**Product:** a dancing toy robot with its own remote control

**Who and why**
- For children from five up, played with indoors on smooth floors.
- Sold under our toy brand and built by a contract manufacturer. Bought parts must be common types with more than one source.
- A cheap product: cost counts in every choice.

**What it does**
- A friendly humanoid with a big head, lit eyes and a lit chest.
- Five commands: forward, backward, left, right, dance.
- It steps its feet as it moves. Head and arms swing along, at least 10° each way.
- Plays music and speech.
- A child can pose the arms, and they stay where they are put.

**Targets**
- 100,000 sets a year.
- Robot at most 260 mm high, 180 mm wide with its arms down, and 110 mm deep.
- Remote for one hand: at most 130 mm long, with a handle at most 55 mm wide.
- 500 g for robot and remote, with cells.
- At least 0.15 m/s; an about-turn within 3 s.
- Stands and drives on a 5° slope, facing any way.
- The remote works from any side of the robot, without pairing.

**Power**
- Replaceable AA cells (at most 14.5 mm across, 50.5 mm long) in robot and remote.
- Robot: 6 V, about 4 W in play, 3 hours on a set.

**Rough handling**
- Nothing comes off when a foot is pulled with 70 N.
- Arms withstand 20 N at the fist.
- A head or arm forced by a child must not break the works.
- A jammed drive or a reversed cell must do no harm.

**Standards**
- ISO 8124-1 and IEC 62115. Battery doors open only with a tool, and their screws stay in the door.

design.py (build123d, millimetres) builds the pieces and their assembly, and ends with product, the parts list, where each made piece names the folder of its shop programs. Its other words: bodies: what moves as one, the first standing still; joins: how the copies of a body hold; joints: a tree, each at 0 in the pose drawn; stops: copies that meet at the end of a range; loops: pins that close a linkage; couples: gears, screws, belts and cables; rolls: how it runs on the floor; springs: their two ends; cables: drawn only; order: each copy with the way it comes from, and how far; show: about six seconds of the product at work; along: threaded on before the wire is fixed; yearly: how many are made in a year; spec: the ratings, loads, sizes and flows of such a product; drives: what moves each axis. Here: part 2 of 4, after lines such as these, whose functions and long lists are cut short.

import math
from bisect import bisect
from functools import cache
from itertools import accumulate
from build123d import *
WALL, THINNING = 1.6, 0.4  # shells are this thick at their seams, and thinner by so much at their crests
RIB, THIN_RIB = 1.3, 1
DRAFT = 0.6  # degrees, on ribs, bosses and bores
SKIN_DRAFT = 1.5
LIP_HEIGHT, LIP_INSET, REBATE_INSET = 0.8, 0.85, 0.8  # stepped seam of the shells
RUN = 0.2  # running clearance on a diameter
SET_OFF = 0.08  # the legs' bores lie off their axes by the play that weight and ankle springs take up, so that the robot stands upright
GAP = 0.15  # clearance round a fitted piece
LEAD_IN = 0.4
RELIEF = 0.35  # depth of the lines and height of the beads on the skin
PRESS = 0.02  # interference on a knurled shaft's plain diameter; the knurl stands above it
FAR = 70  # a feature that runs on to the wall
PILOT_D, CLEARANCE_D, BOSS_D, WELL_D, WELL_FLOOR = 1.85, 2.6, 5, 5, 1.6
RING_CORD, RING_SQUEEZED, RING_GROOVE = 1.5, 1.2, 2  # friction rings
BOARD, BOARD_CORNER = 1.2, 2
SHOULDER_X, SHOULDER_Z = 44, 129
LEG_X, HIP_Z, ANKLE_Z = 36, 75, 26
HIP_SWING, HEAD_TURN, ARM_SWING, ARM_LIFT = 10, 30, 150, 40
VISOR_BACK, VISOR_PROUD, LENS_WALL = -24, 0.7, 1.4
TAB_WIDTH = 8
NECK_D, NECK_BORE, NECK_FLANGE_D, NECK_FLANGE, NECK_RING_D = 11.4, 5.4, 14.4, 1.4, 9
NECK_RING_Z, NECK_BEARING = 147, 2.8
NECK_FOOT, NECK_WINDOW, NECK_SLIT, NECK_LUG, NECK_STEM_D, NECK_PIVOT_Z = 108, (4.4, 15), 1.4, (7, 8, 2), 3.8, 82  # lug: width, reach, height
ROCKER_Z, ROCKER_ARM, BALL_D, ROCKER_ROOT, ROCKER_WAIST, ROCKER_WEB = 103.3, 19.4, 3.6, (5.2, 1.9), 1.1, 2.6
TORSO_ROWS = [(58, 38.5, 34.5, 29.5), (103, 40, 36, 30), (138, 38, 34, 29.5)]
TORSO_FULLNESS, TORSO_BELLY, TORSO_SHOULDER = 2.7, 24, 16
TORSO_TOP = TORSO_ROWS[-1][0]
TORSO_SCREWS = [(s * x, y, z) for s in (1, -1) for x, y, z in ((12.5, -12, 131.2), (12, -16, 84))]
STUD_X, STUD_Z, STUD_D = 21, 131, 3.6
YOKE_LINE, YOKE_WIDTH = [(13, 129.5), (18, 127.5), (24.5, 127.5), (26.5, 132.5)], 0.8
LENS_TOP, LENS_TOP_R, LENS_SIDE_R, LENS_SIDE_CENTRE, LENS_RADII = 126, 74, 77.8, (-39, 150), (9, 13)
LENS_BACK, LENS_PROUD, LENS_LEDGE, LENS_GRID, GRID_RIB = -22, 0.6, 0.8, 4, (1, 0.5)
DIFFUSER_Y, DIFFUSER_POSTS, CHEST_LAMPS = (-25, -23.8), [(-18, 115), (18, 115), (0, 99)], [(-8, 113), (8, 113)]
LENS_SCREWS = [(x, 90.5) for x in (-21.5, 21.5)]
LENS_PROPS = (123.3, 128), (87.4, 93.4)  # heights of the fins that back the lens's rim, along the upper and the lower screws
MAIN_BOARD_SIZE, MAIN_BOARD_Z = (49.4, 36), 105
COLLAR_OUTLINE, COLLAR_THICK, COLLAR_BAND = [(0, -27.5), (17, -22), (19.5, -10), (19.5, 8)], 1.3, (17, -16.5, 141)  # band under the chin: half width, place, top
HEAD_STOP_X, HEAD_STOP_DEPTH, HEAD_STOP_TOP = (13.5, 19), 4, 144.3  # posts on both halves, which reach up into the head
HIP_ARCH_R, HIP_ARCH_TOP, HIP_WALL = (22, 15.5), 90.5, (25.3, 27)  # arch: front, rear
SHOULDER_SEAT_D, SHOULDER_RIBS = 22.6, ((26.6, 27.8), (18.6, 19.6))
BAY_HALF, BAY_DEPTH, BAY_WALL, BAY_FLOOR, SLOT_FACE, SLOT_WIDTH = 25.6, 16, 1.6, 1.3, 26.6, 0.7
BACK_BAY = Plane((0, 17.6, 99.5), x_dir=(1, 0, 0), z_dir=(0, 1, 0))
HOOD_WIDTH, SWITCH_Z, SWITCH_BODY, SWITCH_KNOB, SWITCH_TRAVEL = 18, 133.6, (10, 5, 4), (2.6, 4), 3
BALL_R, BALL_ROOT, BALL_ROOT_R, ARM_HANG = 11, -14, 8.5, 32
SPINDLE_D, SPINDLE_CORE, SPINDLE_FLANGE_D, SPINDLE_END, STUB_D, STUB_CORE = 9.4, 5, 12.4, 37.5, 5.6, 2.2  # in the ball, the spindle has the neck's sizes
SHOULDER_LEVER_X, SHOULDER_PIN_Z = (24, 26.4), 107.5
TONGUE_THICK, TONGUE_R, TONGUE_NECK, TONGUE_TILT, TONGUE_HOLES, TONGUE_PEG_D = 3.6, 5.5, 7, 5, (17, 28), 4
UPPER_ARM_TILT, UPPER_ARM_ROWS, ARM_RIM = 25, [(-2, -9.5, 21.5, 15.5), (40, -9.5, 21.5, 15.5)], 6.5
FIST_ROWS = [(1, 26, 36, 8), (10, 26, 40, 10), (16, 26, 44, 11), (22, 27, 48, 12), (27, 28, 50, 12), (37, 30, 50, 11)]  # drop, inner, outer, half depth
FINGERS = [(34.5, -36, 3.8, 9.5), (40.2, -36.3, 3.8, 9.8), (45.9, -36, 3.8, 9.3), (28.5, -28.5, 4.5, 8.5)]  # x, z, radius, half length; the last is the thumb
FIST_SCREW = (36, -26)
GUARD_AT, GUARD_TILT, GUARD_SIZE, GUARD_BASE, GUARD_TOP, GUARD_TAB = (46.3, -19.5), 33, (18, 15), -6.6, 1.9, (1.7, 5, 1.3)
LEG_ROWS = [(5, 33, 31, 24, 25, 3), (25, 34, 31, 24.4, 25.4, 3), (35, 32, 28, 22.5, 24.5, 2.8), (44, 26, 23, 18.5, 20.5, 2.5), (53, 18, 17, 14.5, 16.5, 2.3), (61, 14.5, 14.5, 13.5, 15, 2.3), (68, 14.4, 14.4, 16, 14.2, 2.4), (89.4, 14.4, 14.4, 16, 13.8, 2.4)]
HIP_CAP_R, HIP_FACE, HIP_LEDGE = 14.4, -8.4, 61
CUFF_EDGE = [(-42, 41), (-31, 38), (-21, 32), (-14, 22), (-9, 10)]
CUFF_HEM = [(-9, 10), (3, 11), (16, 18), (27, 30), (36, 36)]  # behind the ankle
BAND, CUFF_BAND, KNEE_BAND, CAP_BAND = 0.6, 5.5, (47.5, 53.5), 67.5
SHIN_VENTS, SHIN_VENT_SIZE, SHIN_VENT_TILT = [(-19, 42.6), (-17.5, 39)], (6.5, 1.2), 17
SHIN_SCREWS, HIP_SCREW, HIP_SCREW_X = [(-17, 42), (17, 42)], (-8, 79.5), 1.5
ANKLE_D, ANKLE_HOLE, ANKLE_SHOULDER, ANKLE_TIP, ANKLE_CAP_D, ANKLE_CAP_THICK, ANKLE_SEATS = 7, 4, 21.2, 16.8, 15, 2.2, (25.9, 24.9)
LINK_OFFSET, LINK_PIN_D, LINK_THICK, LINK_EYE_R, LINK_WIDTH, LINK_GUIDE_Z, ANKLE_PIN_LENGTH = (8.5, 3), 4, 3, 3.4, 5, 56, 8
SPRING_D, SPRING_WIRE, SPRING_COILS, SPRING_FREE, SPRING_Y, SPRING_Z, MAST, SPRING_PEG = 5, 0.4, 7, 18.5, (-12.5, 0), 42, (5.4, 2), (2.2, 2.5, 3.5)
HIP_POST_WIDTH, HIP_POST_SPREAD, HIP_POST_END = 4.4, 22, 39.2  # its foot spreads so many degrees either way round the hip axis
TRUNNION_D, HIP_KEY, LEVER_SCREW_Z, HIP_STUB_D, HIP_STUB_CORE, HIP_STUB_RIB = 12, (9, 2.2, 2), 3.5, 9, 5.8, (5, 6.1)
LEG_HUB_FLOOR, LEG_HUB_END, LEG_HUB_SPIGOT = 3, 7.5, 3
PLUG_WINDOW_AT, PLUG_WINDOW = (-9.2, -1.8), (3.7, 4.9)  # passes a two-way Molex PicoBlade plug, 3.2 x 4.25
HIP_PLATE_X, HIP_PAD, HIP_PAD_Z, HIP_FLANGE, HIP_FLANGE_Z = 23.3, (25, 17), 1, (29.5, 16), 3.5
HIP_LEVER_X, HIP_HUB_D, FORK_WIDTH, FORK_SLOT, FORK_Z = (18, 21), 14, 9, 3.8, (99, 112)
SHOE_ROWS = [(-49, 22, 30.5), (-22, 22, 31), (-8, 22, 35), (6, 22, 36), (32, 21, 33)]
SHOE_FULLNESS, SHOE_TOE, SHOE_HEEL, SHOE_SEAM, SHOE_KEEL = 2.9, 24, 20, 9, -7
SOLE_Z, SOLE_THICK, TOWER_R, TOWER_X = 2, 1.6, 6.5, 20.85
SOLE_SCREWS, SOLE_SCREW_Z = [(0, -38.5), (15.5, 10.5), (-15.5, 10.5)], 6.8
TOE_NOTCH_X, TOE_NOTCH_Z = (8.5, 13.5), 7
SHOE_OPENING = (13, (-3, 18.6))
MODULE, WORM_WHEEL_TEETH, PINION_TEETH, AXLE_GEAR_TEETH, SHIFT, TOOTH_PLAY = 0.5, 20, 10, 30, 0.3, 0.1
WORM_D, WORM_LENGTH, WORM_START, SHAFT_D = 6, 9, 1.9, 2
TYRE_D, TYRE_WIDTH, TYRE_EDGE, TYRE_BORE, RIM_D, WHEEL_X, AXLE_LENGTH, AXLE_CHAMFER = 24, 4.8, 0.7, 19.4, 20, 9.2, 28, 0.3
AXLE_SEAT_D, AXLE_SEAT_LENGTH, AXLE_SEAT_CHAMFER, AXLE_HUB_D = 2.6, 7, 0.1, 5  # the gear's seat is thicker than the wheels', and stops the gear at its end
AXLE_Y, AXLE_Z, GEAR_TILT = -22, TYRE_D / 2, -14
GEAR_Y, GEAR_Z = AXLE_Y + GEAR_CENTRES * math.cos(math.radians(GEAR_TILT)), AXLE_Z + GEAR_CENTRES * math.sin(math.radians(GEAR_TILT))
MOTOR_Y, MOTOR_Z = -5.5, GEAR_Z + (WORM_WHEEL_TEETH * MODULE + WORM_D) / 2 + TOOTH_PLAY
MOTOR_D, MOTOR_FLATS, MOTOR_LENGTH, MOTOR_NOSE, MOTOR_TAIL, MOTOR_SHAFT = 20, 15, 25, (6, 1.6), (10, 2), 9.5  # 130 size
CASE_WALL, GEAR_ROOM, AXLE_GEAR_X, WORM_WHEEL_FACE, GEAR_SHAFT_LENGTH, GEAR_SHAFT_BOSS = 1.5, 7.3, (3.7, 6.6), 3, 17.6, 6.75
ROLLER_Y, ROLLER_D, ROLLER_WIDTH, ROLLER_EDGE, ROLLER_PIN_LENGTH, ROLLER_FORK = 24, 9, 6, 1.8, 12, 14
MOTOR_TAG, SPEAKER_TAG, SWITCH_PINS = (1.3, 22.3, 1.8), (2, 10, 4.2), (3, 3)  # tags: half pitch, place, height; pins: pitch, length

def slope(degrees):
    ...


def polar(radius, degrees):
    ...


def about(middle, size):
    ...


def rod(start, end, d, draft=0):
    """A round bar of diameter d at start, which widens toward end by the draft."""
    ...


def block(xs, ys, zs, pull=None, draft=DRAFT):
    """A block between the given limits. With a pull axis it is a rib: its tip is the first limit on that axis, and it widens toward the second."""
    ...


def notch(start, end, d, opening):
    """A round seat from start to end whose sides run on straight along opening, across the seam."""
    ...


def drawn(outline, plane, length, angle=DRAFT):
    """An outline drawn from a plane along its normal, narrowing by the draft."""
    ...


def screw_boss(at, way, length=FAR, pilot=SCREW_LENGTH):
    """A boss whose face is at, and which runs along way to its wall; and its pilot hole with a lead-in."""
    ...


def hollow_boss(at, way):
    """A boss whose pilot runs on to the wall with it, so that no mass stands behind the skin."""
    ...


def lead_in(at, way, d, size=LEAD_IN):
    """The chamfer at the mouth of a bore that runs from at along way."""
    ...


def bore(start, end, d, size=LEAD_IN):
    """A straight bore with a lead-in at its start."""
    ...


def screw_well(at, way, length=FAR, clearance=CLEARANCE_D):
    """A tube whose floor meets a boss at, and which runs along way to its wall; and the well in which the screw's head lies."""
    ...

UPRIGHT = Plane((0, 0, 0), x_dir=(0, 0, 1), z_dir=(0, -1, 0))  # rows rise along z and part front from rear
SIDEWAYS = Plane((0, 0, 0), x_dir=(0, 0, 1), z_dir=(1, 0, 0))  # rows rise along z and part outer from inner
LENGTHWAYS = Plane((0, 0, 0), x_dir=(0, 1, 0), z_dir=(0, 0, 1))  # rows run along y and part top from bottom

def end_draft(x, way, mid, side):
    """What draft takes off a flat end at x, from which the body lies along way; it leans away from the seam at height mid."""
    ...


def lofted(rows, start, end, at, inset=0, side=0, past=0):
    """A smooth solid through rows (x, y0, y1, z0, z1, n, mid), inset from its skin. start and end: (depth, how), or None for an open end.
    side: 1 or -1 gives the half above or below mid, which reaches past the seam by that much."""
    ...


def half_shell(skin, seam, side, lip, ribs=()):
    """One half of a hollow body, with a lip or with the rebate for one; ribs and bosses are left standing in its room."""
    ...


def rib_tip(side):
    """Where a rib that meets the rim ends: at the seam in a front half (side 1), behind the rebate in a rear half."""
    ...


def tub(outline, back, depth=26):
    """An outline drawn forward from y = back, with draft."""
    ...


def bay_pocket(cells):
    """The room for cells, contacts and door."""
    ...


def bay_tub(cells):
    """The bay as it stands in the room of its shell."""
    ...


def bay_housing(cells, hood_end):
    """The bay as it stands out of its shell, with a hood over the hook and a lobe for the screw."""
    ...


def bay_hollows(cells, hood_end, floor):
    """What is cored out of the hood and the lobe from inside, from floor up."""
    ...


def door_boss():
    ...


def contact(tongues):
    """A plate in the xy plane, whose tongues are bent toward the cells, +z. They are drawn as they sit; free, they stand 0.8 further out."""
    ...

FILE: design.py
def make_double_contact():
    return contact(2)


# ---------------------------------------------------------------- Torso

@cache
def torso_skin(inset=0, side=0, past=0):
    rows = [(z, -half, half, -back, chest, TORSO_FULLNESS, 0) for z, half, chest, back in TORSO_ROWS]
    return lofted(rows, (TORSO_BELLY, "dome"), (TORSO_SHOULDER, "flat"), UPRIGHT, inset, side, past)


def torso_seats(side):
    """What the seam of the torso leaves open for the neck, the shoulders and the hips."""
    across, arch = (0, 3 * side, 0), HIP_ARCH_R[side < 0]
    seats = [notch((0, 0, TORSO_TOP - 4), (0, 0, TORSO_TOP + 5), NECK_D + RUN, across)]
    with BuildSketch() as hip:
        with BuildLine():
            centre = HIP_ARCH_TOP - arch
            foot = (-side * (arch + 3), centre - 22)
            Polyline((-side * arch, centre), foot, (3 * side, foot[1]), (3 * side, HIP_ARCH_TOP), (0, HIP_ARCH_TOP))
            TangentArc((0, HIP_ARCH_TOP), (-side * arch, centre), tangent=(-side, 0))
        make_face()
    for s in (1, -1):
        seats.append(notch((s * (SHOULDER_RIBS[0][1] + 0.2), 0, SHOULDER_Z), (s * FAR, 0, SHOULDER_Z), SHOULDER_SEAT_D, across))
        wall = block((0, s * (HIP_WALL[1] + 0.05)), (4 * side, -side * FAR), (0, TORSO_TOP), "y")
        seats.append(Solid.extrude(Plane.YZ.offset(s * HIP_WALL[1]) * hip.face(), (s * 30, 0, 0)).cut(wall).solid())
        seats.append(block((s * (HIP_WALL[0] - 1), s * (HIP_WALL[1] + 2)), (-side * (HIP_PAD[0] + 0.1) / 2, 3 * side), about(HIP_Z + HIP_PAD_Z, HIP_PAD[1] + 0.1), "y"))
    return seats


def torso_ribs(side):
    """Bearings of the neck, the shoulder levers and the hip levers' stubs, and the channels of the hip plates."""
    rim, free, across = (-side * rib_tip(side), -side * FAR), (0, -side * FAR), (0, 3 * side, 0)
    with BuildPart() as ribs:
        pivot = about(NECK_PIVOT_Z, RIB)
        add(block(about(0, sum(HIP_STUB_RIB)), free, pivot, "y"))
        add(notch((0, 0, NECK_PIVOT_Z - 2), (0, 0, NECK_PIVOT_Z + 2), NECK_STEM_D + RUN, across), mode=Mode.SUBTRACT)
        for s in (1, -1):
            (outer, inner), wall = ([s * x for x in xs] for xs in SHOULDER_RIBS), [s * x for x in HIP_WALL]
            add([block(outer, rim, (SHOULDER_Z - 8, TORSO_TOP + 5), "y"), block(inner, rim, (SHOULDER_Z - 4.8, TORSO_TOP + 5), "y"), block(wall, rim, (50, HIP_ARCH_TOP + 2), "y")])
            add(notch((s * (SHOULDER_RIBS[0][0] - 1), 0, SHOULDER_Z), (s * FAR, 0, SHOULDER_Z), SPINDLE_D + RUN, across), mode=Mode.SUBTRACT)
            add(notch((s * (SHOULDER_RIBS[1][0] - 1), 0, SHOULDER_Z), (s * (SHOULDER_RIBS[1][1] + 1), 0, SHOULDER_Z), STUB_D + RUN, across), mode=Mode.SUBTRACT)
            add(block([s * x for x in HIP_STUB_RIB], free, (HIP_Z - HIP_STUB_D / 2 - 2, pivot[1] + 0.2), "y"))
            add(notch((s * (HIP_STUB_RIB[0] - 1), 0, HIP_Z + SET_OFF), (s * (HIP_STUB_RIB[1] + 1), 0, HIP_Z + SET_OFF), HIP_STUB_D + RUN, across), mode=Mode.SUBTRACT)
            tip, height = (HIP_PAD[0] / 2, 9) if side > 0 else (HIP_HUB_D / 2 + 1, HIP_FLANGE[1] - 1)  # in front it clears the motor's wires; behind it backs the link's post
            add(block((s * (HIP_PLATE_X - 0.1 - RIB), s * (HIP_PLATE_X - 0.1)), (-side * tip, -side * FAR), about(HIP_Z + HIP_FLANGE_Z, height), "y"))
    return list(ribs.solids())


def head_stops(side):
    return [block([s * x for x in HEAD_STOP_X], (-side * HEAD_STOP_DEPTH, 0), (TORSO_TOP - 0.7, HEAD_STOP_TOP), "y") for s in (1, -1)]


def lens_outline(grow):
    """A shield with bowed sides and round corners."""
    with BuildSketch() as outline:
        with Locations((0, LENS_TOP - LENS_TOP_R)):
            Circle(LENS_TOP_R + grow)
        for s in (1, -1):
            with Locations(Pos(s * LENS_SIDE_CENTRE[0], LENS_SIDE_CENTRE[1]) * Rot(0, 0, 90)):
                Circle(LENS_SIDE_R + grow, mode=Mode.INTERSECT)
        fillet(outline.vertices().sort_by(Axis.Y)[0], LENS_RADII[1] + grow)
        fillet(outline.vertices().group_by(Axis.Y)[-1], LENS_RADII[0] + grow)
    return outline.sketch


def make_torso_front():
    bosses = [hollow_boss(at, (0, -1, 0)) for at in (*TORSO_SCREWS, *((x, LENS_BACK - LENS_WALL, z) for x, z in LENS_SCREWS))]
    ties = [block(about(x, THIN_RIB), (y - 0.5, -FAR), (z + BOSS_D / 2 - 0.6, TORSO_TOP), "y") for x, y, z in TORSO_SCREWS if z > SHOULDER_Z]
    with BuildPart() as studs:
        add([rod((s * STUD_X, -18, STUD_Z), (s * STUD_X, -FAR / 2, STUD_Z), STUD_D, -2) for s in (1, -1)])
        add(torso_skin(-0.7, 1), mode=Mode.INTERSECT)
        add(torso_skin(LIP_INSET, 1, LIP_HEIGHT), mode=Mode.SUBTRACT)
    with BuildPart() as yoke:  # the line that runs from shoulder to shoulder under the studs
        with BuildSketch(Plane.XZ.offset(10)):
            with BuildLine():
                FilletPolyline(*((-x, z) for x, z in YOKE_LINE[::-1]), *YOKE_LINE, radius=2)
                offset(amount=YOKE_WIDTH / 2)
            make_face()
        extrude(amount=FAR / 2)
        add(torso_skin(RELIEF, 1), mode=Mode.SUBTRACT)
    with BuildPart() as front:
        add(half_shell(torso_skin, Plane.XZ, 1, True, [*torso_ribs(1), *ties, *bosses]))
        add([studs.part, *head_stops(1)])
        add([*torso_seats(1), yoke.part], mode=Mode.SUBTRACT)
        add(tub(lens_outline(GAP + 0.05), LENS_BACK + 3), mode=Mode.SUBTRACT)
    return front.part


def torso_wells():
    return [screw_well(at, (0, 1, 0)) for at in TORSO_SCREWS]


def back_hood_end():
    return SWITCH_Z + SWITCH_BODY[2] / 2 + BAY_WALL - BACK_BAY.origin.Z


def make_torso_rear():
    bay, back = BACK_BAY.location, BACK_BAY.origin.Y + BAY_DEPTH + BAY_WALL
    with BuildPart() as pack:
        add(bay * bay_housing(4, back_hood_end()))
        add(torso_skin(LIP_INSET, -1, LIP_HEIGHT), mode=Mode.SUBTRACT)
    # The upper fins bear on the lens's rim, the lower ones on the board right behind the rim: a push on the lens doesn't bend the board
    fins = [block(about(x, RIB), (LENS_BACK + 0.1 + (BOARD if z < SHOULDER_Z else 0), BACK_BAY.origin.Y - 1), LENS_PROPS[z < SHOULDER_Z], "y") for x, _, z in TORSO_SCREWS]
    with BuildPart() as rear:
        add(half_shell(torso_skin, Plane.XZ, -1, False, [*torso_ribs(-1), bay * bay_tub(4), *(tube for tube, _ in torso_wells())]))
        add([screw_well((x, y, z), (0, 1, 0), -y)[0] for x, y, z in TORSO_SCREWS])
        add([pack.part, *fins, *head_stops(-1)])
        add([bay * hollow for hollow in bay_hollows(4, back_hood_end(), -8)], mode=Mode.SUBTRACT)
        add(bay * door_boss())
        add(torso_seats(-1), mode=Mode.SUBTRACT)
        add([bay * bay_pocket(4), *(hole for _, hole in torso_wells())], mode=Mode.SUBTRACT)
        for s in (1, -1):  # the switch's pocket
            add(block((s * (SWITCH_BODY[0] / 2 + 0.05), s * (HOOD_WIDTH / 2 - 1)), (back - BAY_WALL - SWITCH_BODY[1], back - 1), (SWITCH_Z - 0.6, SWITCH_Z + SWITCH_BODY[2] / 2 + 0.8), "y"))
        add(block(about(0, SWITCH_KNOB[0] + SWITCH_TRAVEL + 0.4), (back - BAY_WALL - 0.5, back + 1), about(SWITCH_Z, SWITCH_KNOB[0] + 0.3)), mode=Mode.SUBTRACT)
    return rear.part


def make_chest_diffuser():
    """The clear, gridded plate that spreads the lamps' light behind the lens; it stands on the main board, under the lens's ledge."""
    front, back = DIFFUSER_Y
    with BuildPart() as diffuser:
        with BuildSketch(Plane.XZ.offset(-back)):
            add(lens_outline(-LENS_WALL - RUN))
        extrude(amount=back - front)
        with BuildSketch(Plane.XZ.offset(-front)):
            with Locations((0, MAIN_BOARD_Z)):
                with GridLocations(LENS_GRID, 1, 12, 1):
                    Rectangle(GRID_RIB[0], FAR)
                with GridLocations(1, LENS_GRID, 1, 8):
                    Rectangle(FAR, GRID_RIB[0])
            add(lens_outline(-LENS_WALL - LENS_LEDGE - 0.4), mode=Mode.INTERSECT)
        extrude(amount=GRID_RIB[1])
        add([rod((x, LENS_BACK - 0.05, z), (x, back, z), 2) for x, z in DIFFUSER_POSTS])
    return diffuser.part


def make_chest_lens():
    with BuildPart() as room:
        add([tub(lens_outline(-LENS_WALL), LENS_BACK + 1, LENS_BACK + 1 - DIFFUSER_Y[0]), tub(lens_outline(-LENS_WALL - LENS_LEDGE), LENS_BACK + 1)])
        add(torso_skin(LENS_WALL - LENS_PROUD, 1), mode=Mode.INTERSECT)
    with BuildPart() as lens:
        add(tub(lens_outline(0), LENS_BACK))
        add(torso_skin(-LENS_PROUD, 1), mode=Mode.INTERSECT)
        with BuildSketch(Plane.XZ.offset(-LENS_BACK)):
            for x, z in LENS_SCREWS:
                with Locations((x * 0.75, z + 5)):
                    SlotCenterPoint((0, 0), (x * 0.25, -5), TAB_WIDTH - 1)
            with Locations(*LENS_SCREWS):
                Circle(CLEARANCE_D / 2, mode=Mode.SUBTRACT)
        extrude(amount=LENS_WALL)
        add(room.part, mode=Mode.SUBTRACT)
    return lens.part


def make_collar():
    """The black trim round the front of the neck. It ends ahead of the stop posts, so that the torso's rear half comes off past it."""
    half, y, top = COLLAR_BAND
    with BuildSketch() as plan:
        Polygon(*COLLAR_OUTLINE, *((-x, y) for x, y in COLLAR_OUTLINE[:0:-1]), align=None)
        fillet(plan.vertices(), 3)
    with BuildPart() as collar:
        add(drawn(plan.sketch, Plane.XY.offset(TORSO_TOP - 10), 14, 1))
        add(torso_skin(-COLLAR_THICK), mode=Mode.INTERSECT)
        add(block((-half, half), about(y, THIN_RIB), (top, TORSO_TOP - 1), "z", 5))
        add(torso_skin(-0.05), mode=Mode.SUBTRACT)
        add(block((-FAR, FAR), (-HEAD_STOP_DEPTH - 0.6, FAR), about(TORSO_TOP, 20)), mode=Mode.SUBTRACT)
        add(rod((0, 0, TORSO_TOP - 2), (0, 0, TORSO_TOP + 5), NECK_FLANGE_D + 0.6), mode=Mode.SUBTRACT)
    return collar.part


# ---------------------------------------------------------------- Shoulders and arms: the left ones, which the right ones mirror

def make_shoulder_lever():  # about the shoulder axis
    root = SHOULDER_X + BALL_ROOT
    ring, inside, outside = root + NECK_BEARING / 2, root + NECK_BEARING + GAP, SHOULDER_RIBS[0][1] + 0.35
    journal, collar, stub = SPINDLE_D / 2, SPINDLE_FLANGE_D / 2, STUB_D / 2
    seat, flange, groove = NECK_D / 2, NECK_FLANGE_D / 2, NECK_RING_D / 2
    (back, face), drop = SHOULDER_LEVER_X, SHOULDER_PIN_Z - SHOULDER_Z
    with BuildPart() as lever:
        with BuildSketch():
            Polygon((SHOULDER_RIBS[1][0] - 0.8, 0), (SHOULDER_RIBS[1][0] - 0.8, stub - 0.3), (SHOULDER_RIBS[1][0] - 0.5, stub), (back, stub), (back, collar), (face - LEAD_IN, collar), (face, collar - LEAD_IN), (face, journal),
                    (outside, journal), (outside, flange - LEAD_IN), (outside + LEAD_IN, flange), (root - GAP, flange), (root - GAP, seat),
                    (ring - RING_GROOVE / 2, seat), (ring - RING_GROOVE / 2, groove), (ring + RING_GROOVE / 2, groove), (ring + RING_GROOVE / 2, seat),
                    (inside, seat), (inside, flange), (inside + NECK_FLANGE, flange), (inside + NECK_FLANGE, seat), (SPINDLE_END - 0.4, seat), (SPINDLE_END, seat - 0.4), (SPINDLE_END, 0), align=None)
        revolve(axis=Axis.X)
        with BuildSketch(Plane.YZ.offset(back)):
            Polygon((-3, 0), (-BALL_D / 2 - 0.7, drop), (BALL_D / 2 + 0.7, drop), (3, 0), align=None)
            with Locations((0, drop)):
                Circle(BALL_D / 2 + 0.7)
        extrude(amount=face - back)
        add(rod((HIP_LEVER_X[0] + 0.3, 0, drop), (back, 0, drop), BALL_D))
        add(spindle_core(), mode=Mode.SUBTRACT)
    return lever.part


def spindle_core():
    step = SHOULDER_LEVER_X[1] - 0.4
    return rod((SPINDLE_END, 0, 0), (step, 0, 0), SPINDLE_CORE, -DRAFT).fuse(rod((step + 1, 0, 0), (SHOULDER_RIBS[1][0] + 1, 0, 0), STUB_CORE, -DRAFT))


@cache
def ball_skin(inset=0, side=0):
    root, r = BALL_ROOT + inset * NECK_BEARING / WALL, BALL_R - inset
    with BuildPart() as ball:
        with BuildSketch(Plane((0, 0, 0), x_dir=(1, 0, 0), z_dir=(0, -1, 0))):
            with BuildLine():
                Polyline((r, 0), (root, 0), (root, BALL_ROOT_R - inset * 0.4))
                TangentArc((0, r), (root, BALL_ROOT_R - inset * 0.4), tangent=(-1, 0))
                RadiusArc((0, r), (r, 0), r)
            make_face()
        revolve(axis=Axis((0, 0, 0), (side, 0, 0)), revolution_arc=180)
        add(Plane.XZ * end_draft(root, 1, 0, side), mode=Mode.SUBTRACT)
    return ball.part


def ball_seats(side):
    """The slot whose ends stop the arm's tongue, and the seat of the spindle."""
    low, high = -ARM_HANG - TONGUE_TILT, ARM_LIFT - ARM_HANG - TONGUE_TILT
    with BuildPart() as slot:
        with BuildSketch(Plane.XZ):
            edges = [Vector(*polar(TONGUE_NECK / 2 + 0.02, angle + s * 90)) + Vector(*polar(reach, angle)) for angle, s in ((low, -1), (high, 1)) for reach in (TONGUE_R, 2 * BALL_R)[::-s]]
            Polygon(*edges, align=None)
        extrude(amount=TONGUE_THICK / 2 + 0.2, both=True)
    return [slot.part, notch((BALL_ROOT - 1, 0, 0), (SPINDLE_END - SHOULDER_X + 0.3, 0, 0), NECK_D + RUN, (0, 3 * side, 0))]


def shoulder_well():
    return screw_well((0, TONGUE_THICK / 2 + RING_SQUEEZED, 0), (0, 1, 0))


def ball_half(side):
    """The front (1) or rear (-1) half of the shoulder ball; the rear one's screw squeezes the friction ring on the arm's tongue."""
    flange_back = BALL_ROOT + NECK_BEARING + GAP
    ring_face = TONGUE_THICK / 2 + RING_SQUEEZED
    cheek = (0, -TONGUE_THICK / 2, 0) if side > 0 else (0, ring_face, 0)
    with BuildPart() as room:
        add(ball_skin(WALL, side))
        add(rod(cheek, (0, -side * FAR, 0), TAB_WIDTH, DRAFT), mode=Mode.SUBTRACT)
        journal = flange_back + NECK_FLANGE + 0.3
        add(block((journal, journal + RIB), (0, -side * FAR), (-BALL_R, BALL_R), "y"), mode=Mode.SUBTRACT)
    with BuildPart() as half:
        add(ball_skin(0, side))
        add(room.part, mode=Mode.SUBTRACT)
        add(ball_seats(side), mode=Mode.SUBTRACT)
        if side > 0:
            post, pilot = screw_boss((0, ring_face, 0), (0, -1, 0), ring_face + TONGUE_THICK / 2 + 0.5, 11)
            add(post)
            add(pilot, mode=Mode.SUBTRACT)
        else:
            add(shoulder_well()[1], mode=Mode.SUBTRACT)
    return half.part


def mirrored(part, plane=Plane.YZ):
    with BuildPart() as other:
        add(part)
        mirror(about=plane, mode=Mode.REPLACE)
    return other.part


@cache
def make_left_shoulder_front():
    return ball_half(1)


@cache
def make_left_shoulder_rear():
    return ball_half(-1)


def make_right_shoulder_front():
    return mirrored(make_left_shoulder_front())


def make_right_shoulder_rear():
    return mirrored(make_left_shoulder_rear())


def make_arm_tongue():
    with BuildPart() as tongue:
        with BuildSketch():
            Circle(TONGUE_R)
            with Locations((TONGUE_HOLES[1] / 2, 0)):
                SlotCenterToCenter(TONGUE_HOLES[1], TONGUE_NECK)
        extrude(amount=TONGUE_THICK / 2, both=True)
        add(rod((0, 0, -TONGUE_THICK / 2), (0, 0, TONGUE_THICK / 2), BOSS_D + RUN + 0.1), mode=Mode.SUBTRACT)
        with Locations((TONGUE_HOLES[0], 0)):
            Hole(CLEARANCE_D / 2)
        with Locations((TONGUE_HOLES[1], 0)):
            Hole((TONGUE_PEG_D + 0.1) / 2)
    return tongue.part


def guard_plane():
    return Plane((GUARD_AT[0], 0, GUARD_AT[1]), x_dir=(math.sin(math.radians(GUARD_TILT)), 0, -math.cos(math.radians(GUARD_TILT))), z_dir=(math.cos(math.radians(GUARD_TILT)), 0, math.sin(math.radians(GUARD_TILT))))


@cache
def arm_skin(inset=0, side=1, past=0):
    """Upper arm, fist, three curled fingers and the thumb, on one side of the seam."""
    along = Plane((0, 0, 0), x_dir=(math.cos(math.radians(UPPER_ARM_TILT)), 0, -math.sin(math.radians(UPPER_ARM_TILT))), z_dir=(0, -1, 0))
    down = Plane((0, 0, 0), x_dir=(0, 0, -1), z_dir=(0, -1, 0))
    with BuildPart() as arm:
        add(lofted([(x, low, high, -deep, deep, 2.1, 0) for x, low, high, deep in UPPER_ARM_ROWS], (20, "dome"), (20, "dome"), along, inset, side, past))
        add(lofted([(drop, inner, outer, -deep, deep, 2.7, 0) for drop, inner, outer, deep in FIST_ROWS], (6, "dome"), (7, "flat"), down, inset, side, past))
        for x, z, radius, length in FINGERS:
            with BuildSketch(Plane((x, 0, z), x_dir=(0, 0, 1), z_dir=(side, 0, 0))):
                with BuildLine():
                    r, knuckle = radius - inset, length - radius
                    Polyline((0, length - inset), (0, -past), (r, -past), (r - 0.2, knuckle))
                    TangentArc((0, length - inset), (r - 0.2, knuckle), tangent=(1, 0))
                make_face()
            revolve(axis=Axis((x, 0, z), (0, 1, 0)))
    return arm.part


def arm_seats(side):
    """The mouth that moves over the shoulder ball, and the window of the hand guard."""
    with BuildPart() as window:
        with BuildSketch(guard_plane().offset(GUARD_BASE)):
            RectangleRounded(GUARD_SIZE[0] + 2 * GAP, GUARD_SIZE[1] + 2 * GAP, 4.6)
        extrude(amount=12)
    mouth = Solid.make_sphere(BALL_R + 0.4, Plane.XZ).rotate(Axis.Y, 180)
    return [mouth, block((-BALL_R, ARM_RIM), (-20, 20), (-20, 25)), window.part]


def arm_screws():
    x, z = polar(TONGUE_HOLES[0], -TONGUE_TILT)
    return [(x, -TONGUE_THICK / 2, z), (FIST_SCREW[0], 0, FIST_SCREW[1])]


def arm_wells():
    (x, y, z), fist = arm_screws()
    return [screw_well((x, -y, z), (0, 1, 0)), screw_well(fist, (0, 1, 0))]


def arm_half(side):
    x, z = polar(TONGUE_HOLES[1], -TONGUE_TILT)
    posts = [screw_boss(at, (0, -1, 0), pilot=9.5) for at in arm_screws()] if side > 0 else arm_wells()
    with BuildPart() as guard_ribs:
        for s in (1, -1):
            face = GUARD_SIZE[0] / 2 + 0.4
            add(block((s * face, s * (face + RIB)), (0, -side * FAR), (GUARD_BASE - 1.8, 5), "y"))
        add(block((-20, 20), about(0, GUARD_TAB[1] + RUN), (GUARD_BASE - 0.1, GUARD_BASE + GUARD_TAB[2] + 0.1)), mode=Mode.SUBTRACT)
    with BuildPart() as room:
        add(Pos(0, -side * THINNING, 0) * arm_skin(WALL, side, THINNING + 0.5))
        add([*(guard_plane() * rib for rib in guard_ribs.solids()), *(post for post, _ in posts)], mode=Mode.SUBTRACT)
        if side > 0:
            add(rod((x, -TONGUE_THICK / 2, z), (x, -FAR, z), BOSS_D, DRAFT), mode=Mode.SUBTRACT)
    with BuildPart() as half:
        add(arm_skin(0, side))
        add(room.part, mode=Mode.SUBTRACT)
        add(arm_seats(side), mode=Mode.SUBTRACT)
        if side > 0:  # the peg that clocks the tongue
            add(rod((x, TONGUE_THICK / 2 - 0.8, z), (x, -TONGUE_THICK, z), TONGUE_PEG_D - 0.1, DRAFT))
            add(rod((x, TONGUE_THICK / 2, z), (x, -9, z), PILOT_D, -DRAFT), mode=Mode.SUBTRACT)
        add([hole for _, hole in posts], mode=Mode.SUBTRACT)
    return half.part


@cache
def make_left_arm_front():
    return arm_half(1)


@cache
def make_left_arm_rear():
    return arm_half(-1)


def make_right_arm_front():
    return mirrored(make_left_arm_front())


def make_right_arm_rear():
    return mirrored(make_left_arm_rear())


def guard_skin(inset):
    with BuildSketch() as outline:
        RectangleRounded(GUARD_SIZE[0] - 2 * inset, GUARD_SIZE[1] - 2 * inset, 4.5 - inset)
    with BuildPart() as pad:
        add(drawn(outline.sketch, Plane.XY.offset(GUARD_BASE - inset), GUARD_TOP - GUARD_BASE, 1))
        fillet(pad.edges().group_by(Axis.Z)[-1], 3 - inset)
    return pad.part


def make_hand_guard():
    with BuildPart() as guard:
        add(guard_skin(0))
        add(block(about(0, GUARD_SIZE[0] + 2 * GUARD_TAB[0]), about(0, GUARD_TAB[1]), (GUARD_BASE, GUARD_BASE + GUARD_TAB[2])))
        add(guard_skin(LENS_WALL), mode=Mode.SUBTRACT)
    return guard.part


# ---------------------------------------------------------------- Hips and legs: the left ones, which the right ones mirror

def hip_arc(spread, width):
    """A slot round the hip axis, through the link's pin and so many degrees to either side of it."""
    radius, angle = math.hypot(*LINK_OFFSET), math.degrees(math.atan2(LINK_OFFSET[1], LINK_OFFSET[0]))
    with BuildSketch() as slot:
        with BuildLine(mode=Mode.PRIVATE) as path:
            CenterArc((0, 0), radius, angle - spread, 2 * spread)
        SlotArc(path.wire(), width)
    return slot.sketch


def plug_window(z):
    """The window through which the motor's finished lead passes, beside the hip axis at height z."""
    with BuildSketch() as window:
        with Locations((PLUG_WINDOW_AT[0], z + PLUG_WINDOW_AT[1])):
            RectangleRounded(*PLUG_WINDOW, 0.6)
    return window.sketch


@cache
def make_left_hip_plate():  # about the hip axis
    face, shoulder = HIP_WALL[1] + 0.4, LEG_X - LINK_THICK / 2 - 0.3
    with BuildPart() as plate:
        with BuildSketch(Plane.YZ.offset(HIP_PLATE_X)):
            with Locations((0, HIP_FLANGE_Z)):
                RectangleRounded(*HIP_FLANGE, 2)
        extrude(amount=HIP_WALL[0] - 0.1 - HIP_PLATE_X)
        chamfer(plate.edges().filter_by(Plane.YZ), LEAD_IN)
        with BuildSketch(Plane.YZ.offset(HIP_PLATE_X)):
            with Locations((0, HIP_PAD_Z)):
                RectangleRounded(*HIP_PAD, 1.5)
        extrude(amount=face - HIP_PLATE_X, taper=DRAFT)
        add(bore((HIP_PLATE_X, 0, -SET_OFF), (HIP_WALL[1] + 1, 0, -SET_OFF), TRUNNION_D + RUN, 0.3), mode=Mode.SUBTRACT)
        with BuildSketch(Plane.YZ.offset(HIP_PLATE_X)):
            add(plug_window(0))
        extrude(amount=face - HIP_PLATE_X, taper=-DRAFT, mode=Mode.SUBTRACT)
        for x, spread, width in ((face, HIP_POST_SPREAD, HIP_POST_WIDTH), (shoulder, 6, HIP_POST_WIDTH - 0.15)):  # the post carries the link and stops the leg
            with BuildSketch(Plane.YZ.offset(x)):
                add(hip_arc(spread, width))
        loft()
        add(drawn(hip_arc(HIP_POST_SPREAD, HIP_POST_WIDTH - 2.6), Plane.YZ.offset(HIP_PLATE_X), 3), mode=Mode.SUBTRACT)
        add([rod((HIP_POST_END - LEAD_IN, *LINK_OFFSET), (shoulder, *LINK_OFFSET), LINK_PIN_D), rod((HIP_POST_END - LEAD_IN, *LINK_OFFSET), (HIP_POST_END, *LINK_OFFSET), LINK_PIN_D, -45)])
    return plate.part


def make_right_hip_plate():
    return mirrored(make_left_hip_plate())


def make_hip_lever():  # about the hip axis
    """Its trunnion runs in the hip plate, and its stub in a rib of the torso 20 further in."""
    (back, face), seat, end = HIP_LEVER_X, LEG_X + HIP_FACE, HIP_STUB_RIB[0] - 1
    low, high = (z - HIP_Z for z in FORK_Z)
    with BuildPart() as lever:
        with BuildSketch(Plane.YZ.offset(back)):
            Circle(HIP_HUB_D / 2)
            with Locations((0, high / 2)):
                RectangleRounded(FORK_WIDTH, high, 1)
            with Locations((0, high)):
                SlotOverall(2 * (high - low), FORK_SLOT, rotation=90, mode=Mode.SUBTRACT)
                RegularPolygon(FORK_SLOT / 2 + 0.8, 4, mode=Mode.SUBTRACT)  # leads ball and pin in
        extrude(amount=face - back)
        add(rod((face, 0, 0), (HIP_PLATE_X - GAP, 0, 0), HIP_HUB_D - 0.2))
        add(rod((seat, 0, 0), (face, 0, 0), TRUNNION_D - 0.08, DRAFT))
        add(rod((end, 0, 0), (back, 0, 0), HIP_STUB_D - 0.04, DRAFT))
        chamfer([lever.edges().group_by(Axis.X)[k][0] for k in (0, -1)], LEAD_IN)
        add(hip_stub_core(), mode=Mode.SUBTRACT)
        add(hip_lever_holes(), mode=Mode.SUBTRACT)
    return lever.part


def hip_stub_core():
    return rod((HIP_STUB_RIB[0] - 1, 0, 0), (HIP_LEVER_X[0] - 1.2, 0, 0), HIP_STUB_CORE, -DRAFT)


def hip_lever_holes():
    """The slot for the leg's key, which also cores out the trunnion, and the pilots of the leg's two screws."""
    back, seat = HIP_LEVER_X[0], LEG_X + HIP_FACE
    with BuildSketch() as slot:
        SlotOverall(HIP_KEY[0] + 0.1, HIP_KEY[1] + 0.1)
    pilots = [screw_boss((seat, 0, s * LEVER_SCREW_Z), (-1, 0, 0), pilot=seat - back)[1] for s in (1, -1)]
    return [drawn(slot.sketch, Plane((seat, 0, 0), x_dir=(0, 1, 0), z_dir=(-1, 0, 0)), seat - back - 0.6), *pilots]


def make_levelling_link():
    length = HIP_Z - ANKLE_Z - 2 * SET_OFF
    with BuildPart() as link:
        with BuildSketch():
            Rectangle(LINK_WIDTH, length)
            with GridLocations(1, length, 1, 2):
                Circle(LINK_EYE_R)
                Circle((LINK_PIN_D + RUN) / 2, mode=Mode.SUBTRACT)
        extrude(amount=LINK_THICK / 2, both=True)
    return link.part


def make_ankle_spring():  # as fitted
    with BuildPart() as spring:
        Cylinder(SPRING_D / 2, SPRING_Y[1] - SPRING_Y[0], align=(Align.CENTER, Align.CENTER, Align.MIN))
        Hole(SPRING_D / 2 - SPRING_WIRE)
    return spring.part


@cache
def leg_skin(inset=0, side=0, past=0):
    """side 1 is the outer half."""
    rows = [(z, -back, front, -inner, outer, n, 0) for z, front, back, inner, outer, n in LEG_ROWS]
    return lofted(rows, None, (HIP_CAP_R, "dome"), SIDEWAYS, inset, side, past)


def cuff_opening(side, rise=0):
    """All under the edge of the cuff, or under a line that runs above the edge's front part."""
    edge = [(y + rise * k / (len(CUFF_EDGE) - 1), z + rise * (1 - k / (len(CUFF_EDGE) - 1))) for k, (y, z) in enumerate(CUFF_EDGE)]
    with BuildPart() as opening:
        with BuildSketch(Plane((-3 * side, 0, 0.6), x_dir=(0, 1, 0), z_dir=(1, 0, 0))):
            with BuildLine():
                Spline(*edge)
                if rise:
                    Polyline(edge[-1], (edge[-1][0], -5), (edge[0][0], -5), edge[0])
                else:
                    Spline(*CUFF_HEM)
                    Polyline(CUFF_HEM[-1], (CUFF_HEM[-1][0], -5), (edge[0][0], -5), edge[0])
            make_face()
        extrude(amount=FAR / 2, dir=(side, 0, -slope(SKIN_DRAFT)))
    return opening.part


def leg_posts(side):
    """The shin's screws go in from the inner side, the hip's from the outer."""
    shin = [(screw_boss((0, y, z), (1, 0, 0), pilot=12) if side > 0 else screw_well((0, y, z), (-1, 0, 0))) for y, z in SHIN_SCREWS]
    return [*shin, screw_well((HIP_SCREW_X, *HIP_SCREW), (1, 0, 0)) if side > 0 else screw_boss((HIP_SCREW_X, *HIP_SCREW), (-1, 0, 0), pilot=8.3)]

def ankle_socket(side):
    return rod((side * (ANKLE_SEATS[side < 0] + 3), 0, ANKLE_Z), (side * (ANKLE_TIP + 1.3), 0, ANKLE_Z), ANKLE_HOLE + 0.03, -DRAFT)


def hip_flat(inset=0):
    return block((HIP_FACE + inset, -FAR / 2), (-25, 25), (HIP_LEDGE - inset, HIP_Z + 25), "x", 3)


def hip_oval(start, end, width, draft=DRAFT):
    """A bar round both of the hip lever's screws, of that width at x = start, which widens toward end by the draft."""
    with BuildPart() as bar:
        with BuildSketch(Plane.YZ.offset(start)):
            with Locations((0, HIP_Z)):
                SlotCenterToCenter(2 * LEVER_SCREW_Z, width, rotation=90)
        extrude(amount=end - start, taper=-draft)
    return bar.part


def leg_hub():
    """The inner half's hub, which takes the hip lever's screws and reaches across to the outer half; and its key."""
    with BuildPart() as hub:
        add(hip_oval(LEG_HUB_END, HIP_FACE, WELL_D + 2 * RIB - 0.1))
        add(hip_oval(HIP_FACE + LEG_HUB_FLOOR, LEG_HUB_END + 1, WELL_D), mode=Mode.SUBTRACT)
        with BuildSketch(Plane.YZ.offset(HIP_FACE)):
            with Locations((0, HIP_Z)):
                SlotOverall(*HIP_KEY[:2])
        extrude(amount=-HIP_KEY[2], taper=DRAFT)
        chamfer(hub.edges().group_by(Axis.X)[0], LEAD_IN)
    return hub.part


def leg_spigot():
    """The outer half's spigot in the mouth of the hub: a sideways pull on the leg is borne by both halves."""
    tip = LEG_HUB_END - LEG_HUB_SPIGOT
    with BuildPart() as spigot:
        add(hip_oval(tip, FAR / 2, WELL_D + 0.1))
        chamfer(spigot.edges().group_by(Axis.X)[0], 0.3)
        add(hip_oval(tip, FAR / 2, WELL_D - 2 * THIN_RIB, -DRAFT), mode=Mode.SUBTRACT)
    return spigot.part


def spring_seat(side):
    """A web tied to the shin's screw, with lips over, under and beside the end of the ankle spring."""
    face, room, whole = SPRING_Y[0], SPRING_D / 2 + 0.3, (0, side * FAR)
    web, lips = (face - THIN_RIB, face), (face - THIN_RIB / 2, face + 1.8)
    return [
        block(whole, web, about(SPRING_Z, 2 * (room + THIN_RIB)), "x"),
        block(whole, (SHIN_SCREWS[0][0] + BOSS_D / 2 - 0.6, lips[0]), about(SPRING_Z, THIN_RIB + 0.2), "x"),
        block((side * room, side * FAR), lips, about(SPRING_Z, THIN_RIB), "x"),
        *(block(whole, lips, (SPRING_Z + s * room, SPRING_Z + s * (room + THIN_RIB)), "x") for s in (1, -1)),
    ]


def shin_vents():
    with BuildPart() as vents:
        with BuildSketch(Plane.YZ.offset(5)):
            with Locations(*SHIN_VENTS):
                SlotOverall(*SHIN_VENT_SIZE, rotation=SHIN_VENT_TILT)
        extrude(amount=FAR / 2)
        add(leg_skin(0.4, 1, 0.2), mode=Mode.SUBTRACT)
    return vents.part


def leg_half(side):
    seat, posts = ANKLE_SEATS[side < 0], leg_posts(side)
    with BuildPart() as bands:
        add([block((side * 25, -side), (-40, 40), zs, "x", SKIN_DRAFT) for zs in (KNEE_BAND, (CAP_BAND, HIP_Z + 25))])
        add(cuff_opening(side, CUFF_BAND))
        add(leg_skin(-BAND, side), mode=Mode.INTERSECT)
        add(rod((side * seat, 0, ANKLE_Z), (side * (seat - 3.2), 0, ANKLE_Z), ANKLE_CAP_D + 0.4, 3))
        add(leg_skin(0.4, side, 0.2), mode=Mode.SUBTRACT)
    ribs = [post for post, _ in posts] + [rod((side * ANKLE_SHOULDER, 0, ANKLE_Z), (side * FAR, 0, ANKLE_Z), ANKLE_D + 3, DRAFT)]
    ribs += [leg_spigot() if side > 0 else hip_flat(WALL), *spring_seat(side)]
    ribs.append(block((side * (LINK_THICK / 2 + 0.2), side * FAR), about(LINK_OFFSET[0], LINK_WIDTH), about(LINK_GUIDE_Z, RIB), "x"))  # keeps the link on its pins and from buckling
    with BuildPart() as leg:
        add(half_shell(leg_skin, Plane.YZ, side, side > 0, ribs))
        add(bands.part)
        add(rod((side * ANKLE_TIP, 0, ANKLE_Z), (side * (ANKLE_SHOULDER + 1), 0, ANKLE_Z), ANKLE_D - 0.1, DRAFT))
        add([cuff_opening(side), ankle_socket(side)], mode=Mode.SUBTRACT)
        if side > 0:
            add(shin_vents(), mode=Mode.SUBTRACT)
        else:
            add(screw_boss((HIP_SCREW_X, *HIP_SCREW), (-1, 0, 0), 3.5)[0])
            add(hip_flat(), mode=Mode.SUBTRACT)
            add(leg_hub())
            with BuildSketch(Plane.YZ.offset(HIP_FACE - 0.5)):
                with Locations((0, HIP_Z + LEVER_SCREW_Z), (0, HIP_Z - LEVER_SCREW_Z)):
                    Circle(CLEARANCE_D / 2)
                with Locations((0, HIP_Z)):  # its ends stop the hip
                    add(hip_arc(HIP_SWING + HIP_POST_SPREAD - 1.5, HIP_POST_WIDTH + 0.45))
                add(plug_window(HIP_Z))
            extrude(amount=-HIP_FACE - 1.5, mode=Mode.SUBTRACT)
        add([hole for _, hole in posts], mode=Mode.SUBTRACT)
    return leg.part


@cache
def make_left_leg_outer():
    return leg_half(1)


@cache
def make_left_leg_inner():
    return leg_half(-1)


def make_right_leg_outer():
    return mirrored(make_left_leg_outer())


def make_right_leg_inner():
    return mirrored(make_left_leg_inner())


def make_ankle_cap():
    r, stem, top = ANKLE_CAP_D / 2, ANKLE_HOLE / 2, ANKLE_CAP_THICK
    with BuildPart() as cap:
        with BuildSketch(Plane.XZ):
            with BuildLine():
                Polyline((r - 1.6, top), (4.4, top), (3.8, top - 0.7), (2.6, top - 0.7), (2, top), (0, top), (0, -5.5), (stem - 0.4, -5.5), (stem - 0.05, -5), (stem + 0.02, 0), (r, 0), (r, top - 1.6))
                RadiusArc((r, top - 1.6), (r - 1.6, top), -1.6)
            make_face()
        revolve(axis=Axis.Z)
        add(rod((0, 0, -5.5), (0, 0, 0), 1.7, -DRAFT), mode=Mode.SUBTRACT)
    return cap.part


# ---------------------------------------------------------------- Shoe

@cache
def shoe_skin(inset=0, side=0, past=0):
    rows = [(y, -half, half, SHOE_KEEL, top, SHOE_FULLNESS, SHOE_SEAM) for y, half, top in SHOE_ROWS]
    return lofted(rows, (SHOE_TOE, "dome"), (SHOE_HEEL, "dome"), LENGTHWAYS, inset, side, past)


def ankle_tower(inset=0):
    """The flat cheeks in which the ankle's journals run."""
    r, foot = TOWER_R - inset, SHOE_SEAM + 3
    with BuildPart() as tower:
        with BuildSketch(Plane.YZ):
            with BuildLine():
                Polyline((r, ANKLE_Z), (r + 0.4, foot), (-r - 0.4, foot), (-r, ANKLE_Z))
                ThreePointArc((-r, ANKLE_Z), (0, ANKLE_Z + r), (r, ANKLE_Z))
            make_face()
        extrude(amount=TOWER_X + 1, both=True)
        add(block(about(0, 2 * (TOWER_X - 0.1 - inset * 1.2)), (-10, 10), (ANKLE_Z + TOWER_R + 1, foot - 1), "z"), mode=Mode.INTERSECT)
    return tower.part


def tower_hollows():
    return list(ankle_tower(WALL).cut(block((-8, 8), (-10, 10), (0, FAR))).solids())


def ankle_holes():
    return [rod((s * (TOWER_X - 3), 0, ANKLE_Z + SET_OFF), (s * FAR, 0, ANKLE_Z + SET_OFF), ANKLE_D + RUN) for s in (1, -1)]


def motor_case_top():
    return MOTOR_Z + MOTOR_FLATS / 2 + 0.1 + CASE_WALL


def make_shoe_upper():
    bosses = [screw_boss((x, y, SOLE_SCREW_Z), (0, 0, 1), pilot=15) for x, y in SOLE_SCREWS]
    holders = [block((-7, 7), about(y, RIB), (motor_case_top() + 0.1, FAR), "z") for y in (MOTOR_Y + 1.5, MOTOR_Y + MOTOR_LENGTH + 0.4)]  # hold the gearbox down
    with BuildPart() as towers:
        add(ankle_tower())
        add(shoe_skin(LIP_INSET, 1, LIP_HEIGHT), mode=Mode.SUBTRACT)
    with BuildPart() as upper:
        add(half_shell(shoe_skin, Plane.XY.offset(SHOE_SEAM), 1, False, [*holders, *(boss for boss, _ in bosses)]))
        add([screw_boss((x, y, SOLE_SCREW_Z), (0, 0, 1), SHOE_SEAM - SOLE_SCREW_Z + 0.5)[0] for x, y in SOLE_SCREWS])
        add(towers.part)
        add(tower_hollows(), mode=Mode.SUBTRACT)
        add([*ankle_holes(), *(hole for _, hole in bosses)], mode=Mode.SUBTRACT)
        with BuildSketch(Plane.XY.offset(ANKLE_Z)):  # for the link and the wires
            width, (front, back) = SHOE_OPENING
            with Locations((0, (front + back) / 2)):
                RectangleRounded(width, back - front, 2)
        extrude(amount=15, taper=1, mode=Mode.SUBTRACT)
    return upper.part


def sole_wells():
    return [screw_well((x, y, SOLE_SCREW_Z), (0, 0, -1)) for x, y in SOLE_SCREWS]


def toe_notches():
    toe = SHOE_ROWS[0][0]
    return [block([s * x for x in TOE_NOTCH_X], (toe - 1, toe + 9), (TOE_NOTCH_Z, SHOE_SEAM + 2), "z", 3) for s in (1, -1)]


def make_sole():
    floor, case = SOLE_Z + SOLE_THICK, GEAR_ROOM + CASE_WALL
    front = GEAR_ROOM_FRONT - CASE_WALL
    ribs = [block((-30, 30), (-60, 60), (-20, floor)), *(tube for tube, _ in sole_wells())]
    ribs += [block((-6, 6), (y, y + s * RIB), (floor + 2.5, 0), "z") for y, s in ((front - GAP, -1), (MOTOR_Y + GAP, 1))]  # locate the gearbox
    ribs += [block((s * (case + GAP), s * (case + GAP + RIB)), (MOTOR_Y - 3.5, MOTOR_Y + 1), (floor + 2.5, 0), "z") for s in (1, -1)]
    with BuildPart() as sole:
        add(half_shell(shoe_skin, Plane.XY.offset(SHOE_SEAM), -1, True, ribs))
        add(block((-30, 30), (-60, 60), (-20, SOLE_Z)), mode=Mode.SUBTRACT)
        add([*toe_notches(), *(hole for _, hole in sole_wells())], mode=Mode.SUBTRACT)
        with BuildSketch():
            with Locations(*((s * (WHEEL_X + TYRE_WIDTH / 2 + 0.5), AXLE_Y) for s in (1, -1))):
                RectangleRounded(TYRE_WIDTH + 2, 19, 1)
            with Locations((0, ROLLER_Y - 0.3)):
                RectangleRounded(ROLLER_FORK + 1, ROLLER_D + 1.6, 1)
        extrude(amount=SHOE_SEAM - 1, mode=Mode.SUBTRACT)
    return sole.part


# ---------------------------------------------------------------- Shoe drive

def gear_tip(teeth, shift=0):
    return MODULE * (teeth / 2 + 1 + shift)


def gear_outline(teeth, shift=0, thinner=0.04):
    """Involute teeth of 20 degrees, the first on +x."""
    pitch, pressure = MODULE * teeth / 2, math.radians(20)
    base, tip, root = pitch * math.cos(pressure), gear_tip(teeth, shift), pitch + MODULE * (shift - 1.25)
    involute = lambda a: math.tan(a) - a
    half = lambda r: math.degrees((MODULE * (math.pi / 2 + 2 * shift * math.tan(pressure)) - thinner) / (2 * pitch) + involute(pressure) - involute(math.acos(min(base / r, 1))))
    start = max(base, root)
    with BuildSketch() as outline:
        with BuildLine():
            for k in range(teeth):
                at = 360 * k / teeth
                for s in (1, -1):
                    ThreePointArc(*(polar(r, at + s * half(r)) for r in (start, (start + tip) / 2, tip)))
                    if root < start:
                        Line(polar(root, at + s * half(start)), polar(start, at + s * half(start)))
                Line(polar(tip, at - half(tip)), polar(tip, at + half(tip)))
                Line(polar(root, at + half(start)), polar(root, at + 360 / teeth - half(start)))
        make_face()
    return outline.sketch


def make_worm():
    lead, pitch = math.pi * MODULE, WORM_D / 2
    root, out = pitch - 1.25 * MODULE, pitch + MODULE + 0.1
    width = lambda r: lead / 4 + (r - pitch) * slope(20)
    with BuildPart() as turn:
        with BuildLine():
            Helix(lead, lead, pitch)
        with BuildSketch(Plane.XZ):
            Polygon((root, -width(root)), (out, -width(out)), (out, width(out)), (root, width(root)), align=None)
        sweep(is_frenet=True)
    with BuildPart() as worm:
        Cylinder(pitch + MODULE, WORM_LENGTH, rotation=(0, 0, 45), align=(Align.CENTER, Align.CENTER, Align.MIN))
        chamfer(worm.edges().filter_by(GeomType.CIRCLE), 2.4 * MODULE)
        for k in range(-1, math.ceil(WORM_LENGTH / lead) + 1):
            add(Pos(0, 0, k * lead) * turn.part, mode=Mode.SUBTRACT)
        add(worm_bore(), mode=Mode.SUBTRACT)
    return worm.part


def worm_bore():
    """Blind: its floor stops the worm on the end of the motor's shaft."""
    return bore((0, 0, 0), (0, 0, MOTOR_SHAFT - WORM_START), SHAFT_D - PRESS, 0.3)


def make_compound_gear():
    """Worm wheel and pinion in one; it runs loose on its shaft."""
    end = GEAR_SHAFT_BOSS - GAP
    with BuildPart() as gear:
        extrude(gear_outline(WORM_WHEEL_TEETH, thinner=0.02), amount=WORM_WHEEL_FACE / 2, both=True)
        with BuildSketch():
            add(gear_outline(PINION_TEETH, SHIFT))
        extrude(amount=end - 0.3)
        add([rod((0, 0, -end), (0, 0, 0), SHAFT_D + 2.6, DRAFT), rod((0, 0, 0), (0, 0, end), SHAFT_D + 1.9)])
        add(compound_gear_bore(), mode=Mode.SUBTRACT)
    return gear.part


def compound_gear_bore():
    """Narrowest under the pinion, which bears the most."""
    end = GEAR_SHAFT_BOSS - GAP
    return rod((0, 0, end), (0, 0, -end), SHAFT_D + RUN / 2, DRAFT).fuse(lead_in((0, 0, -end), (0, 0, 1), SHAFT_D + 2 * RUN, 0.3))


def make_axle_gear():
    end = GEAR_ROOM - GAP
    with BuildPart() as gear:
        with BuildSketch(Plane.XY.offset(AXLE_GEAR_X[0])):
            add(gear_outline(AXLE_GEAR_TEETH, -SHIFT))
        extrude(amount=AXLE_GEAR_X[1] - AXLE_GEAR_X[0])
        add(rod((0, 0, -end), (0, 0, AXLE_GEAR_X[0]), AXLE_HUB_D, DRAFT))
        add(rod((0, 0, AXLE_GEAR_X[0]), (0, 0, end), AXLE_HUB_D))
        add(axle_gear_bore(), mode=Mode.SUBTRACT)
    return gear.part


def axle_gear_bore():
    """It clears the wheels' knurls, and its step stops on the end of the axle's seat."""
    end, seat, d = GEAR_ROOM - GAP, AXLE_SEAT_LENGTH / 2, AXLE_SEAT_D - PRESS
    mouth = rod((0, 0, seat), (0, 0, end), d, 1).fuse(lead_in((0, 0, end), (0, 0, -1), d + RUN, 0.3))
    return rod((0, 0, -seat), (0, 0, seat), d).fuse(mouth, rod((0, 0, -end), (0, 0, 0), SHAFT_D + RUN, DRAFT))


def wire_shaft(length):
    with BuildPart() as shaft:
        Cylinder(SHAFT_D / 2, length)
        chamfer(shaft.edges().filter_by(GeomType.CIRCLE), AXLE_CHAMFER)
    return shaft.part


def make_axle():  # knurled under the gear and the wheels; drawn plain
    with BuildPart() as axle:
        Cylinder(AXLE_SEAT_D / 2, AXLE_SEAT_LENGTH)
        chamfer(axle.edges().filter_by(GeomType.CIRCLE), AXLE_SEAT_CHAMFER)
        add(wire_shaft(AXLE_LENGTH))
    return axle.part


def make_gear_shaft():  # knurled at the end in the case; drawn plain
    return wire_shaft(GEAR_SHAFT_LENGTH)


def make_wheel():
    """Its blind bore stops on the end of the axle."""
    rim, hub, width = RIM_D / 2, SHAFT_D / 2 + 1.5, TYRE_WIDTH + 1
    with BuildPart() as wheel:
        with BuildSketch(Plane.XZ):
            Polygon((0, 0), (rim + 0.8, 0), (rim + 0.8, 1), (rim + 0.05, 1), (rim, width - 0.4), (rim - 0.3, width), (rim - RIB, width), (rim - RIB - 0.1, CASE_WALL),
                    (hub + 0.1, CASE_WALL), (hub, width), (0, width), align=None)
        revolve(axis=Axis.Z)
        add(bore((0, 0, 0), (0, 0, AXLE_LENGTH / 2 - WHEEL_X), SHAFT_D - PRESS, 0.3), mode=Mode.SUBTRACT)
    return wheel.part


def make_tyre():
    with BuildPart() as tyre:
        Cylinder(TYRE_D / 2, TYRE_WIDTH, align=(Align.CENTER, Align.CENTER, Align.MIN))
        fillet(tyre.edges().filter_by(GeomType.CIRCLE), TYRE_EDGE)
        Hole(TYRE_BORE / 2)
    return tyre.part


def make_roller():
    with BuildPart() as roller:
        Cylinder(ROLLER_D / 2, ROLLER_WIDTH)
        fillet(roller.edges().filter_by(GeomType.CIRCLE), ROLLER_EDGE)
        Hole((SHAFT_D + RUN) / 2)
    return roller.part


GEAR_ROOM_FRONT, GEAR_ROOM_ROOF = AXLE_Y - gear_tip(AXLE_GEAR_TEETH, -SHIFT) - 0.6, MOTOR_Z + WORM_D / 2 + MODULE + 0.6
MOTOR_SEAT_Y, MOTOR_SEAT_Z, MOTOR_SEAT_R = about(MOTOR_Y + MOTOR_LENGTH / 2, MOTOR_LENGTH + 0.1), about(MOTOR_Z, MOTOR_FLATS + 0.1), MOTOR_D / 2 + 0.05


def motor_round(ys, d):
    return rod((0, ys[0], MOTOR_Z), (0, ys[1], MOTOR_Z), d)


def gearbox_rooms(side):
    """The rooms of the gears and the motor, with the seats of the motor's ends and windows for its leads and the link's eye."""
    nose, tail = MOTOR_SEAT_Y
    return [
        block((side * GEAR_ROOM, -side), (GEAR_ROOM_FRONT, nose - CASE_WALL - 0.05), (0, GEAR_ROOM_ROOF), "x"),
        block((side * (MOTOR_SEAT_R + 0.5), -side), MOTOR_SEAT_Y, MOTOR_SEAT_Z, "x") & motor_round((nose - 1, tail + 1), 2 * MOTOR_SEAT_R),
        rod((side * GEAR_ROOM, GEAR_Y, GEAR_Z), (-side, GEAR_Y, GEAR_Z), 2 * gear_tip(WORM_WHEEL_TEETH) + 0.4, DRAFT),
        motor_round((nose - 2, nose + 1), MOTOR_NOSE[0] + 0.1),
        motor_round((tail - 1, tail + 2), MOTOR_TAIL[0] + 0.1),
        block((side * 2.5, -side), about(MOTOR_Y + MOTOR_TAG[1], 3.5), (MOTOR_Z, motor_case_top() + 1)),
        block((side * (LINK_THICK / 2 + GAP), -side), about(LINK_OFFSET[0], 2 * LINK_EYE_R - 1), (MOTOR_Z, motor_case_top() + 1)),
    ]
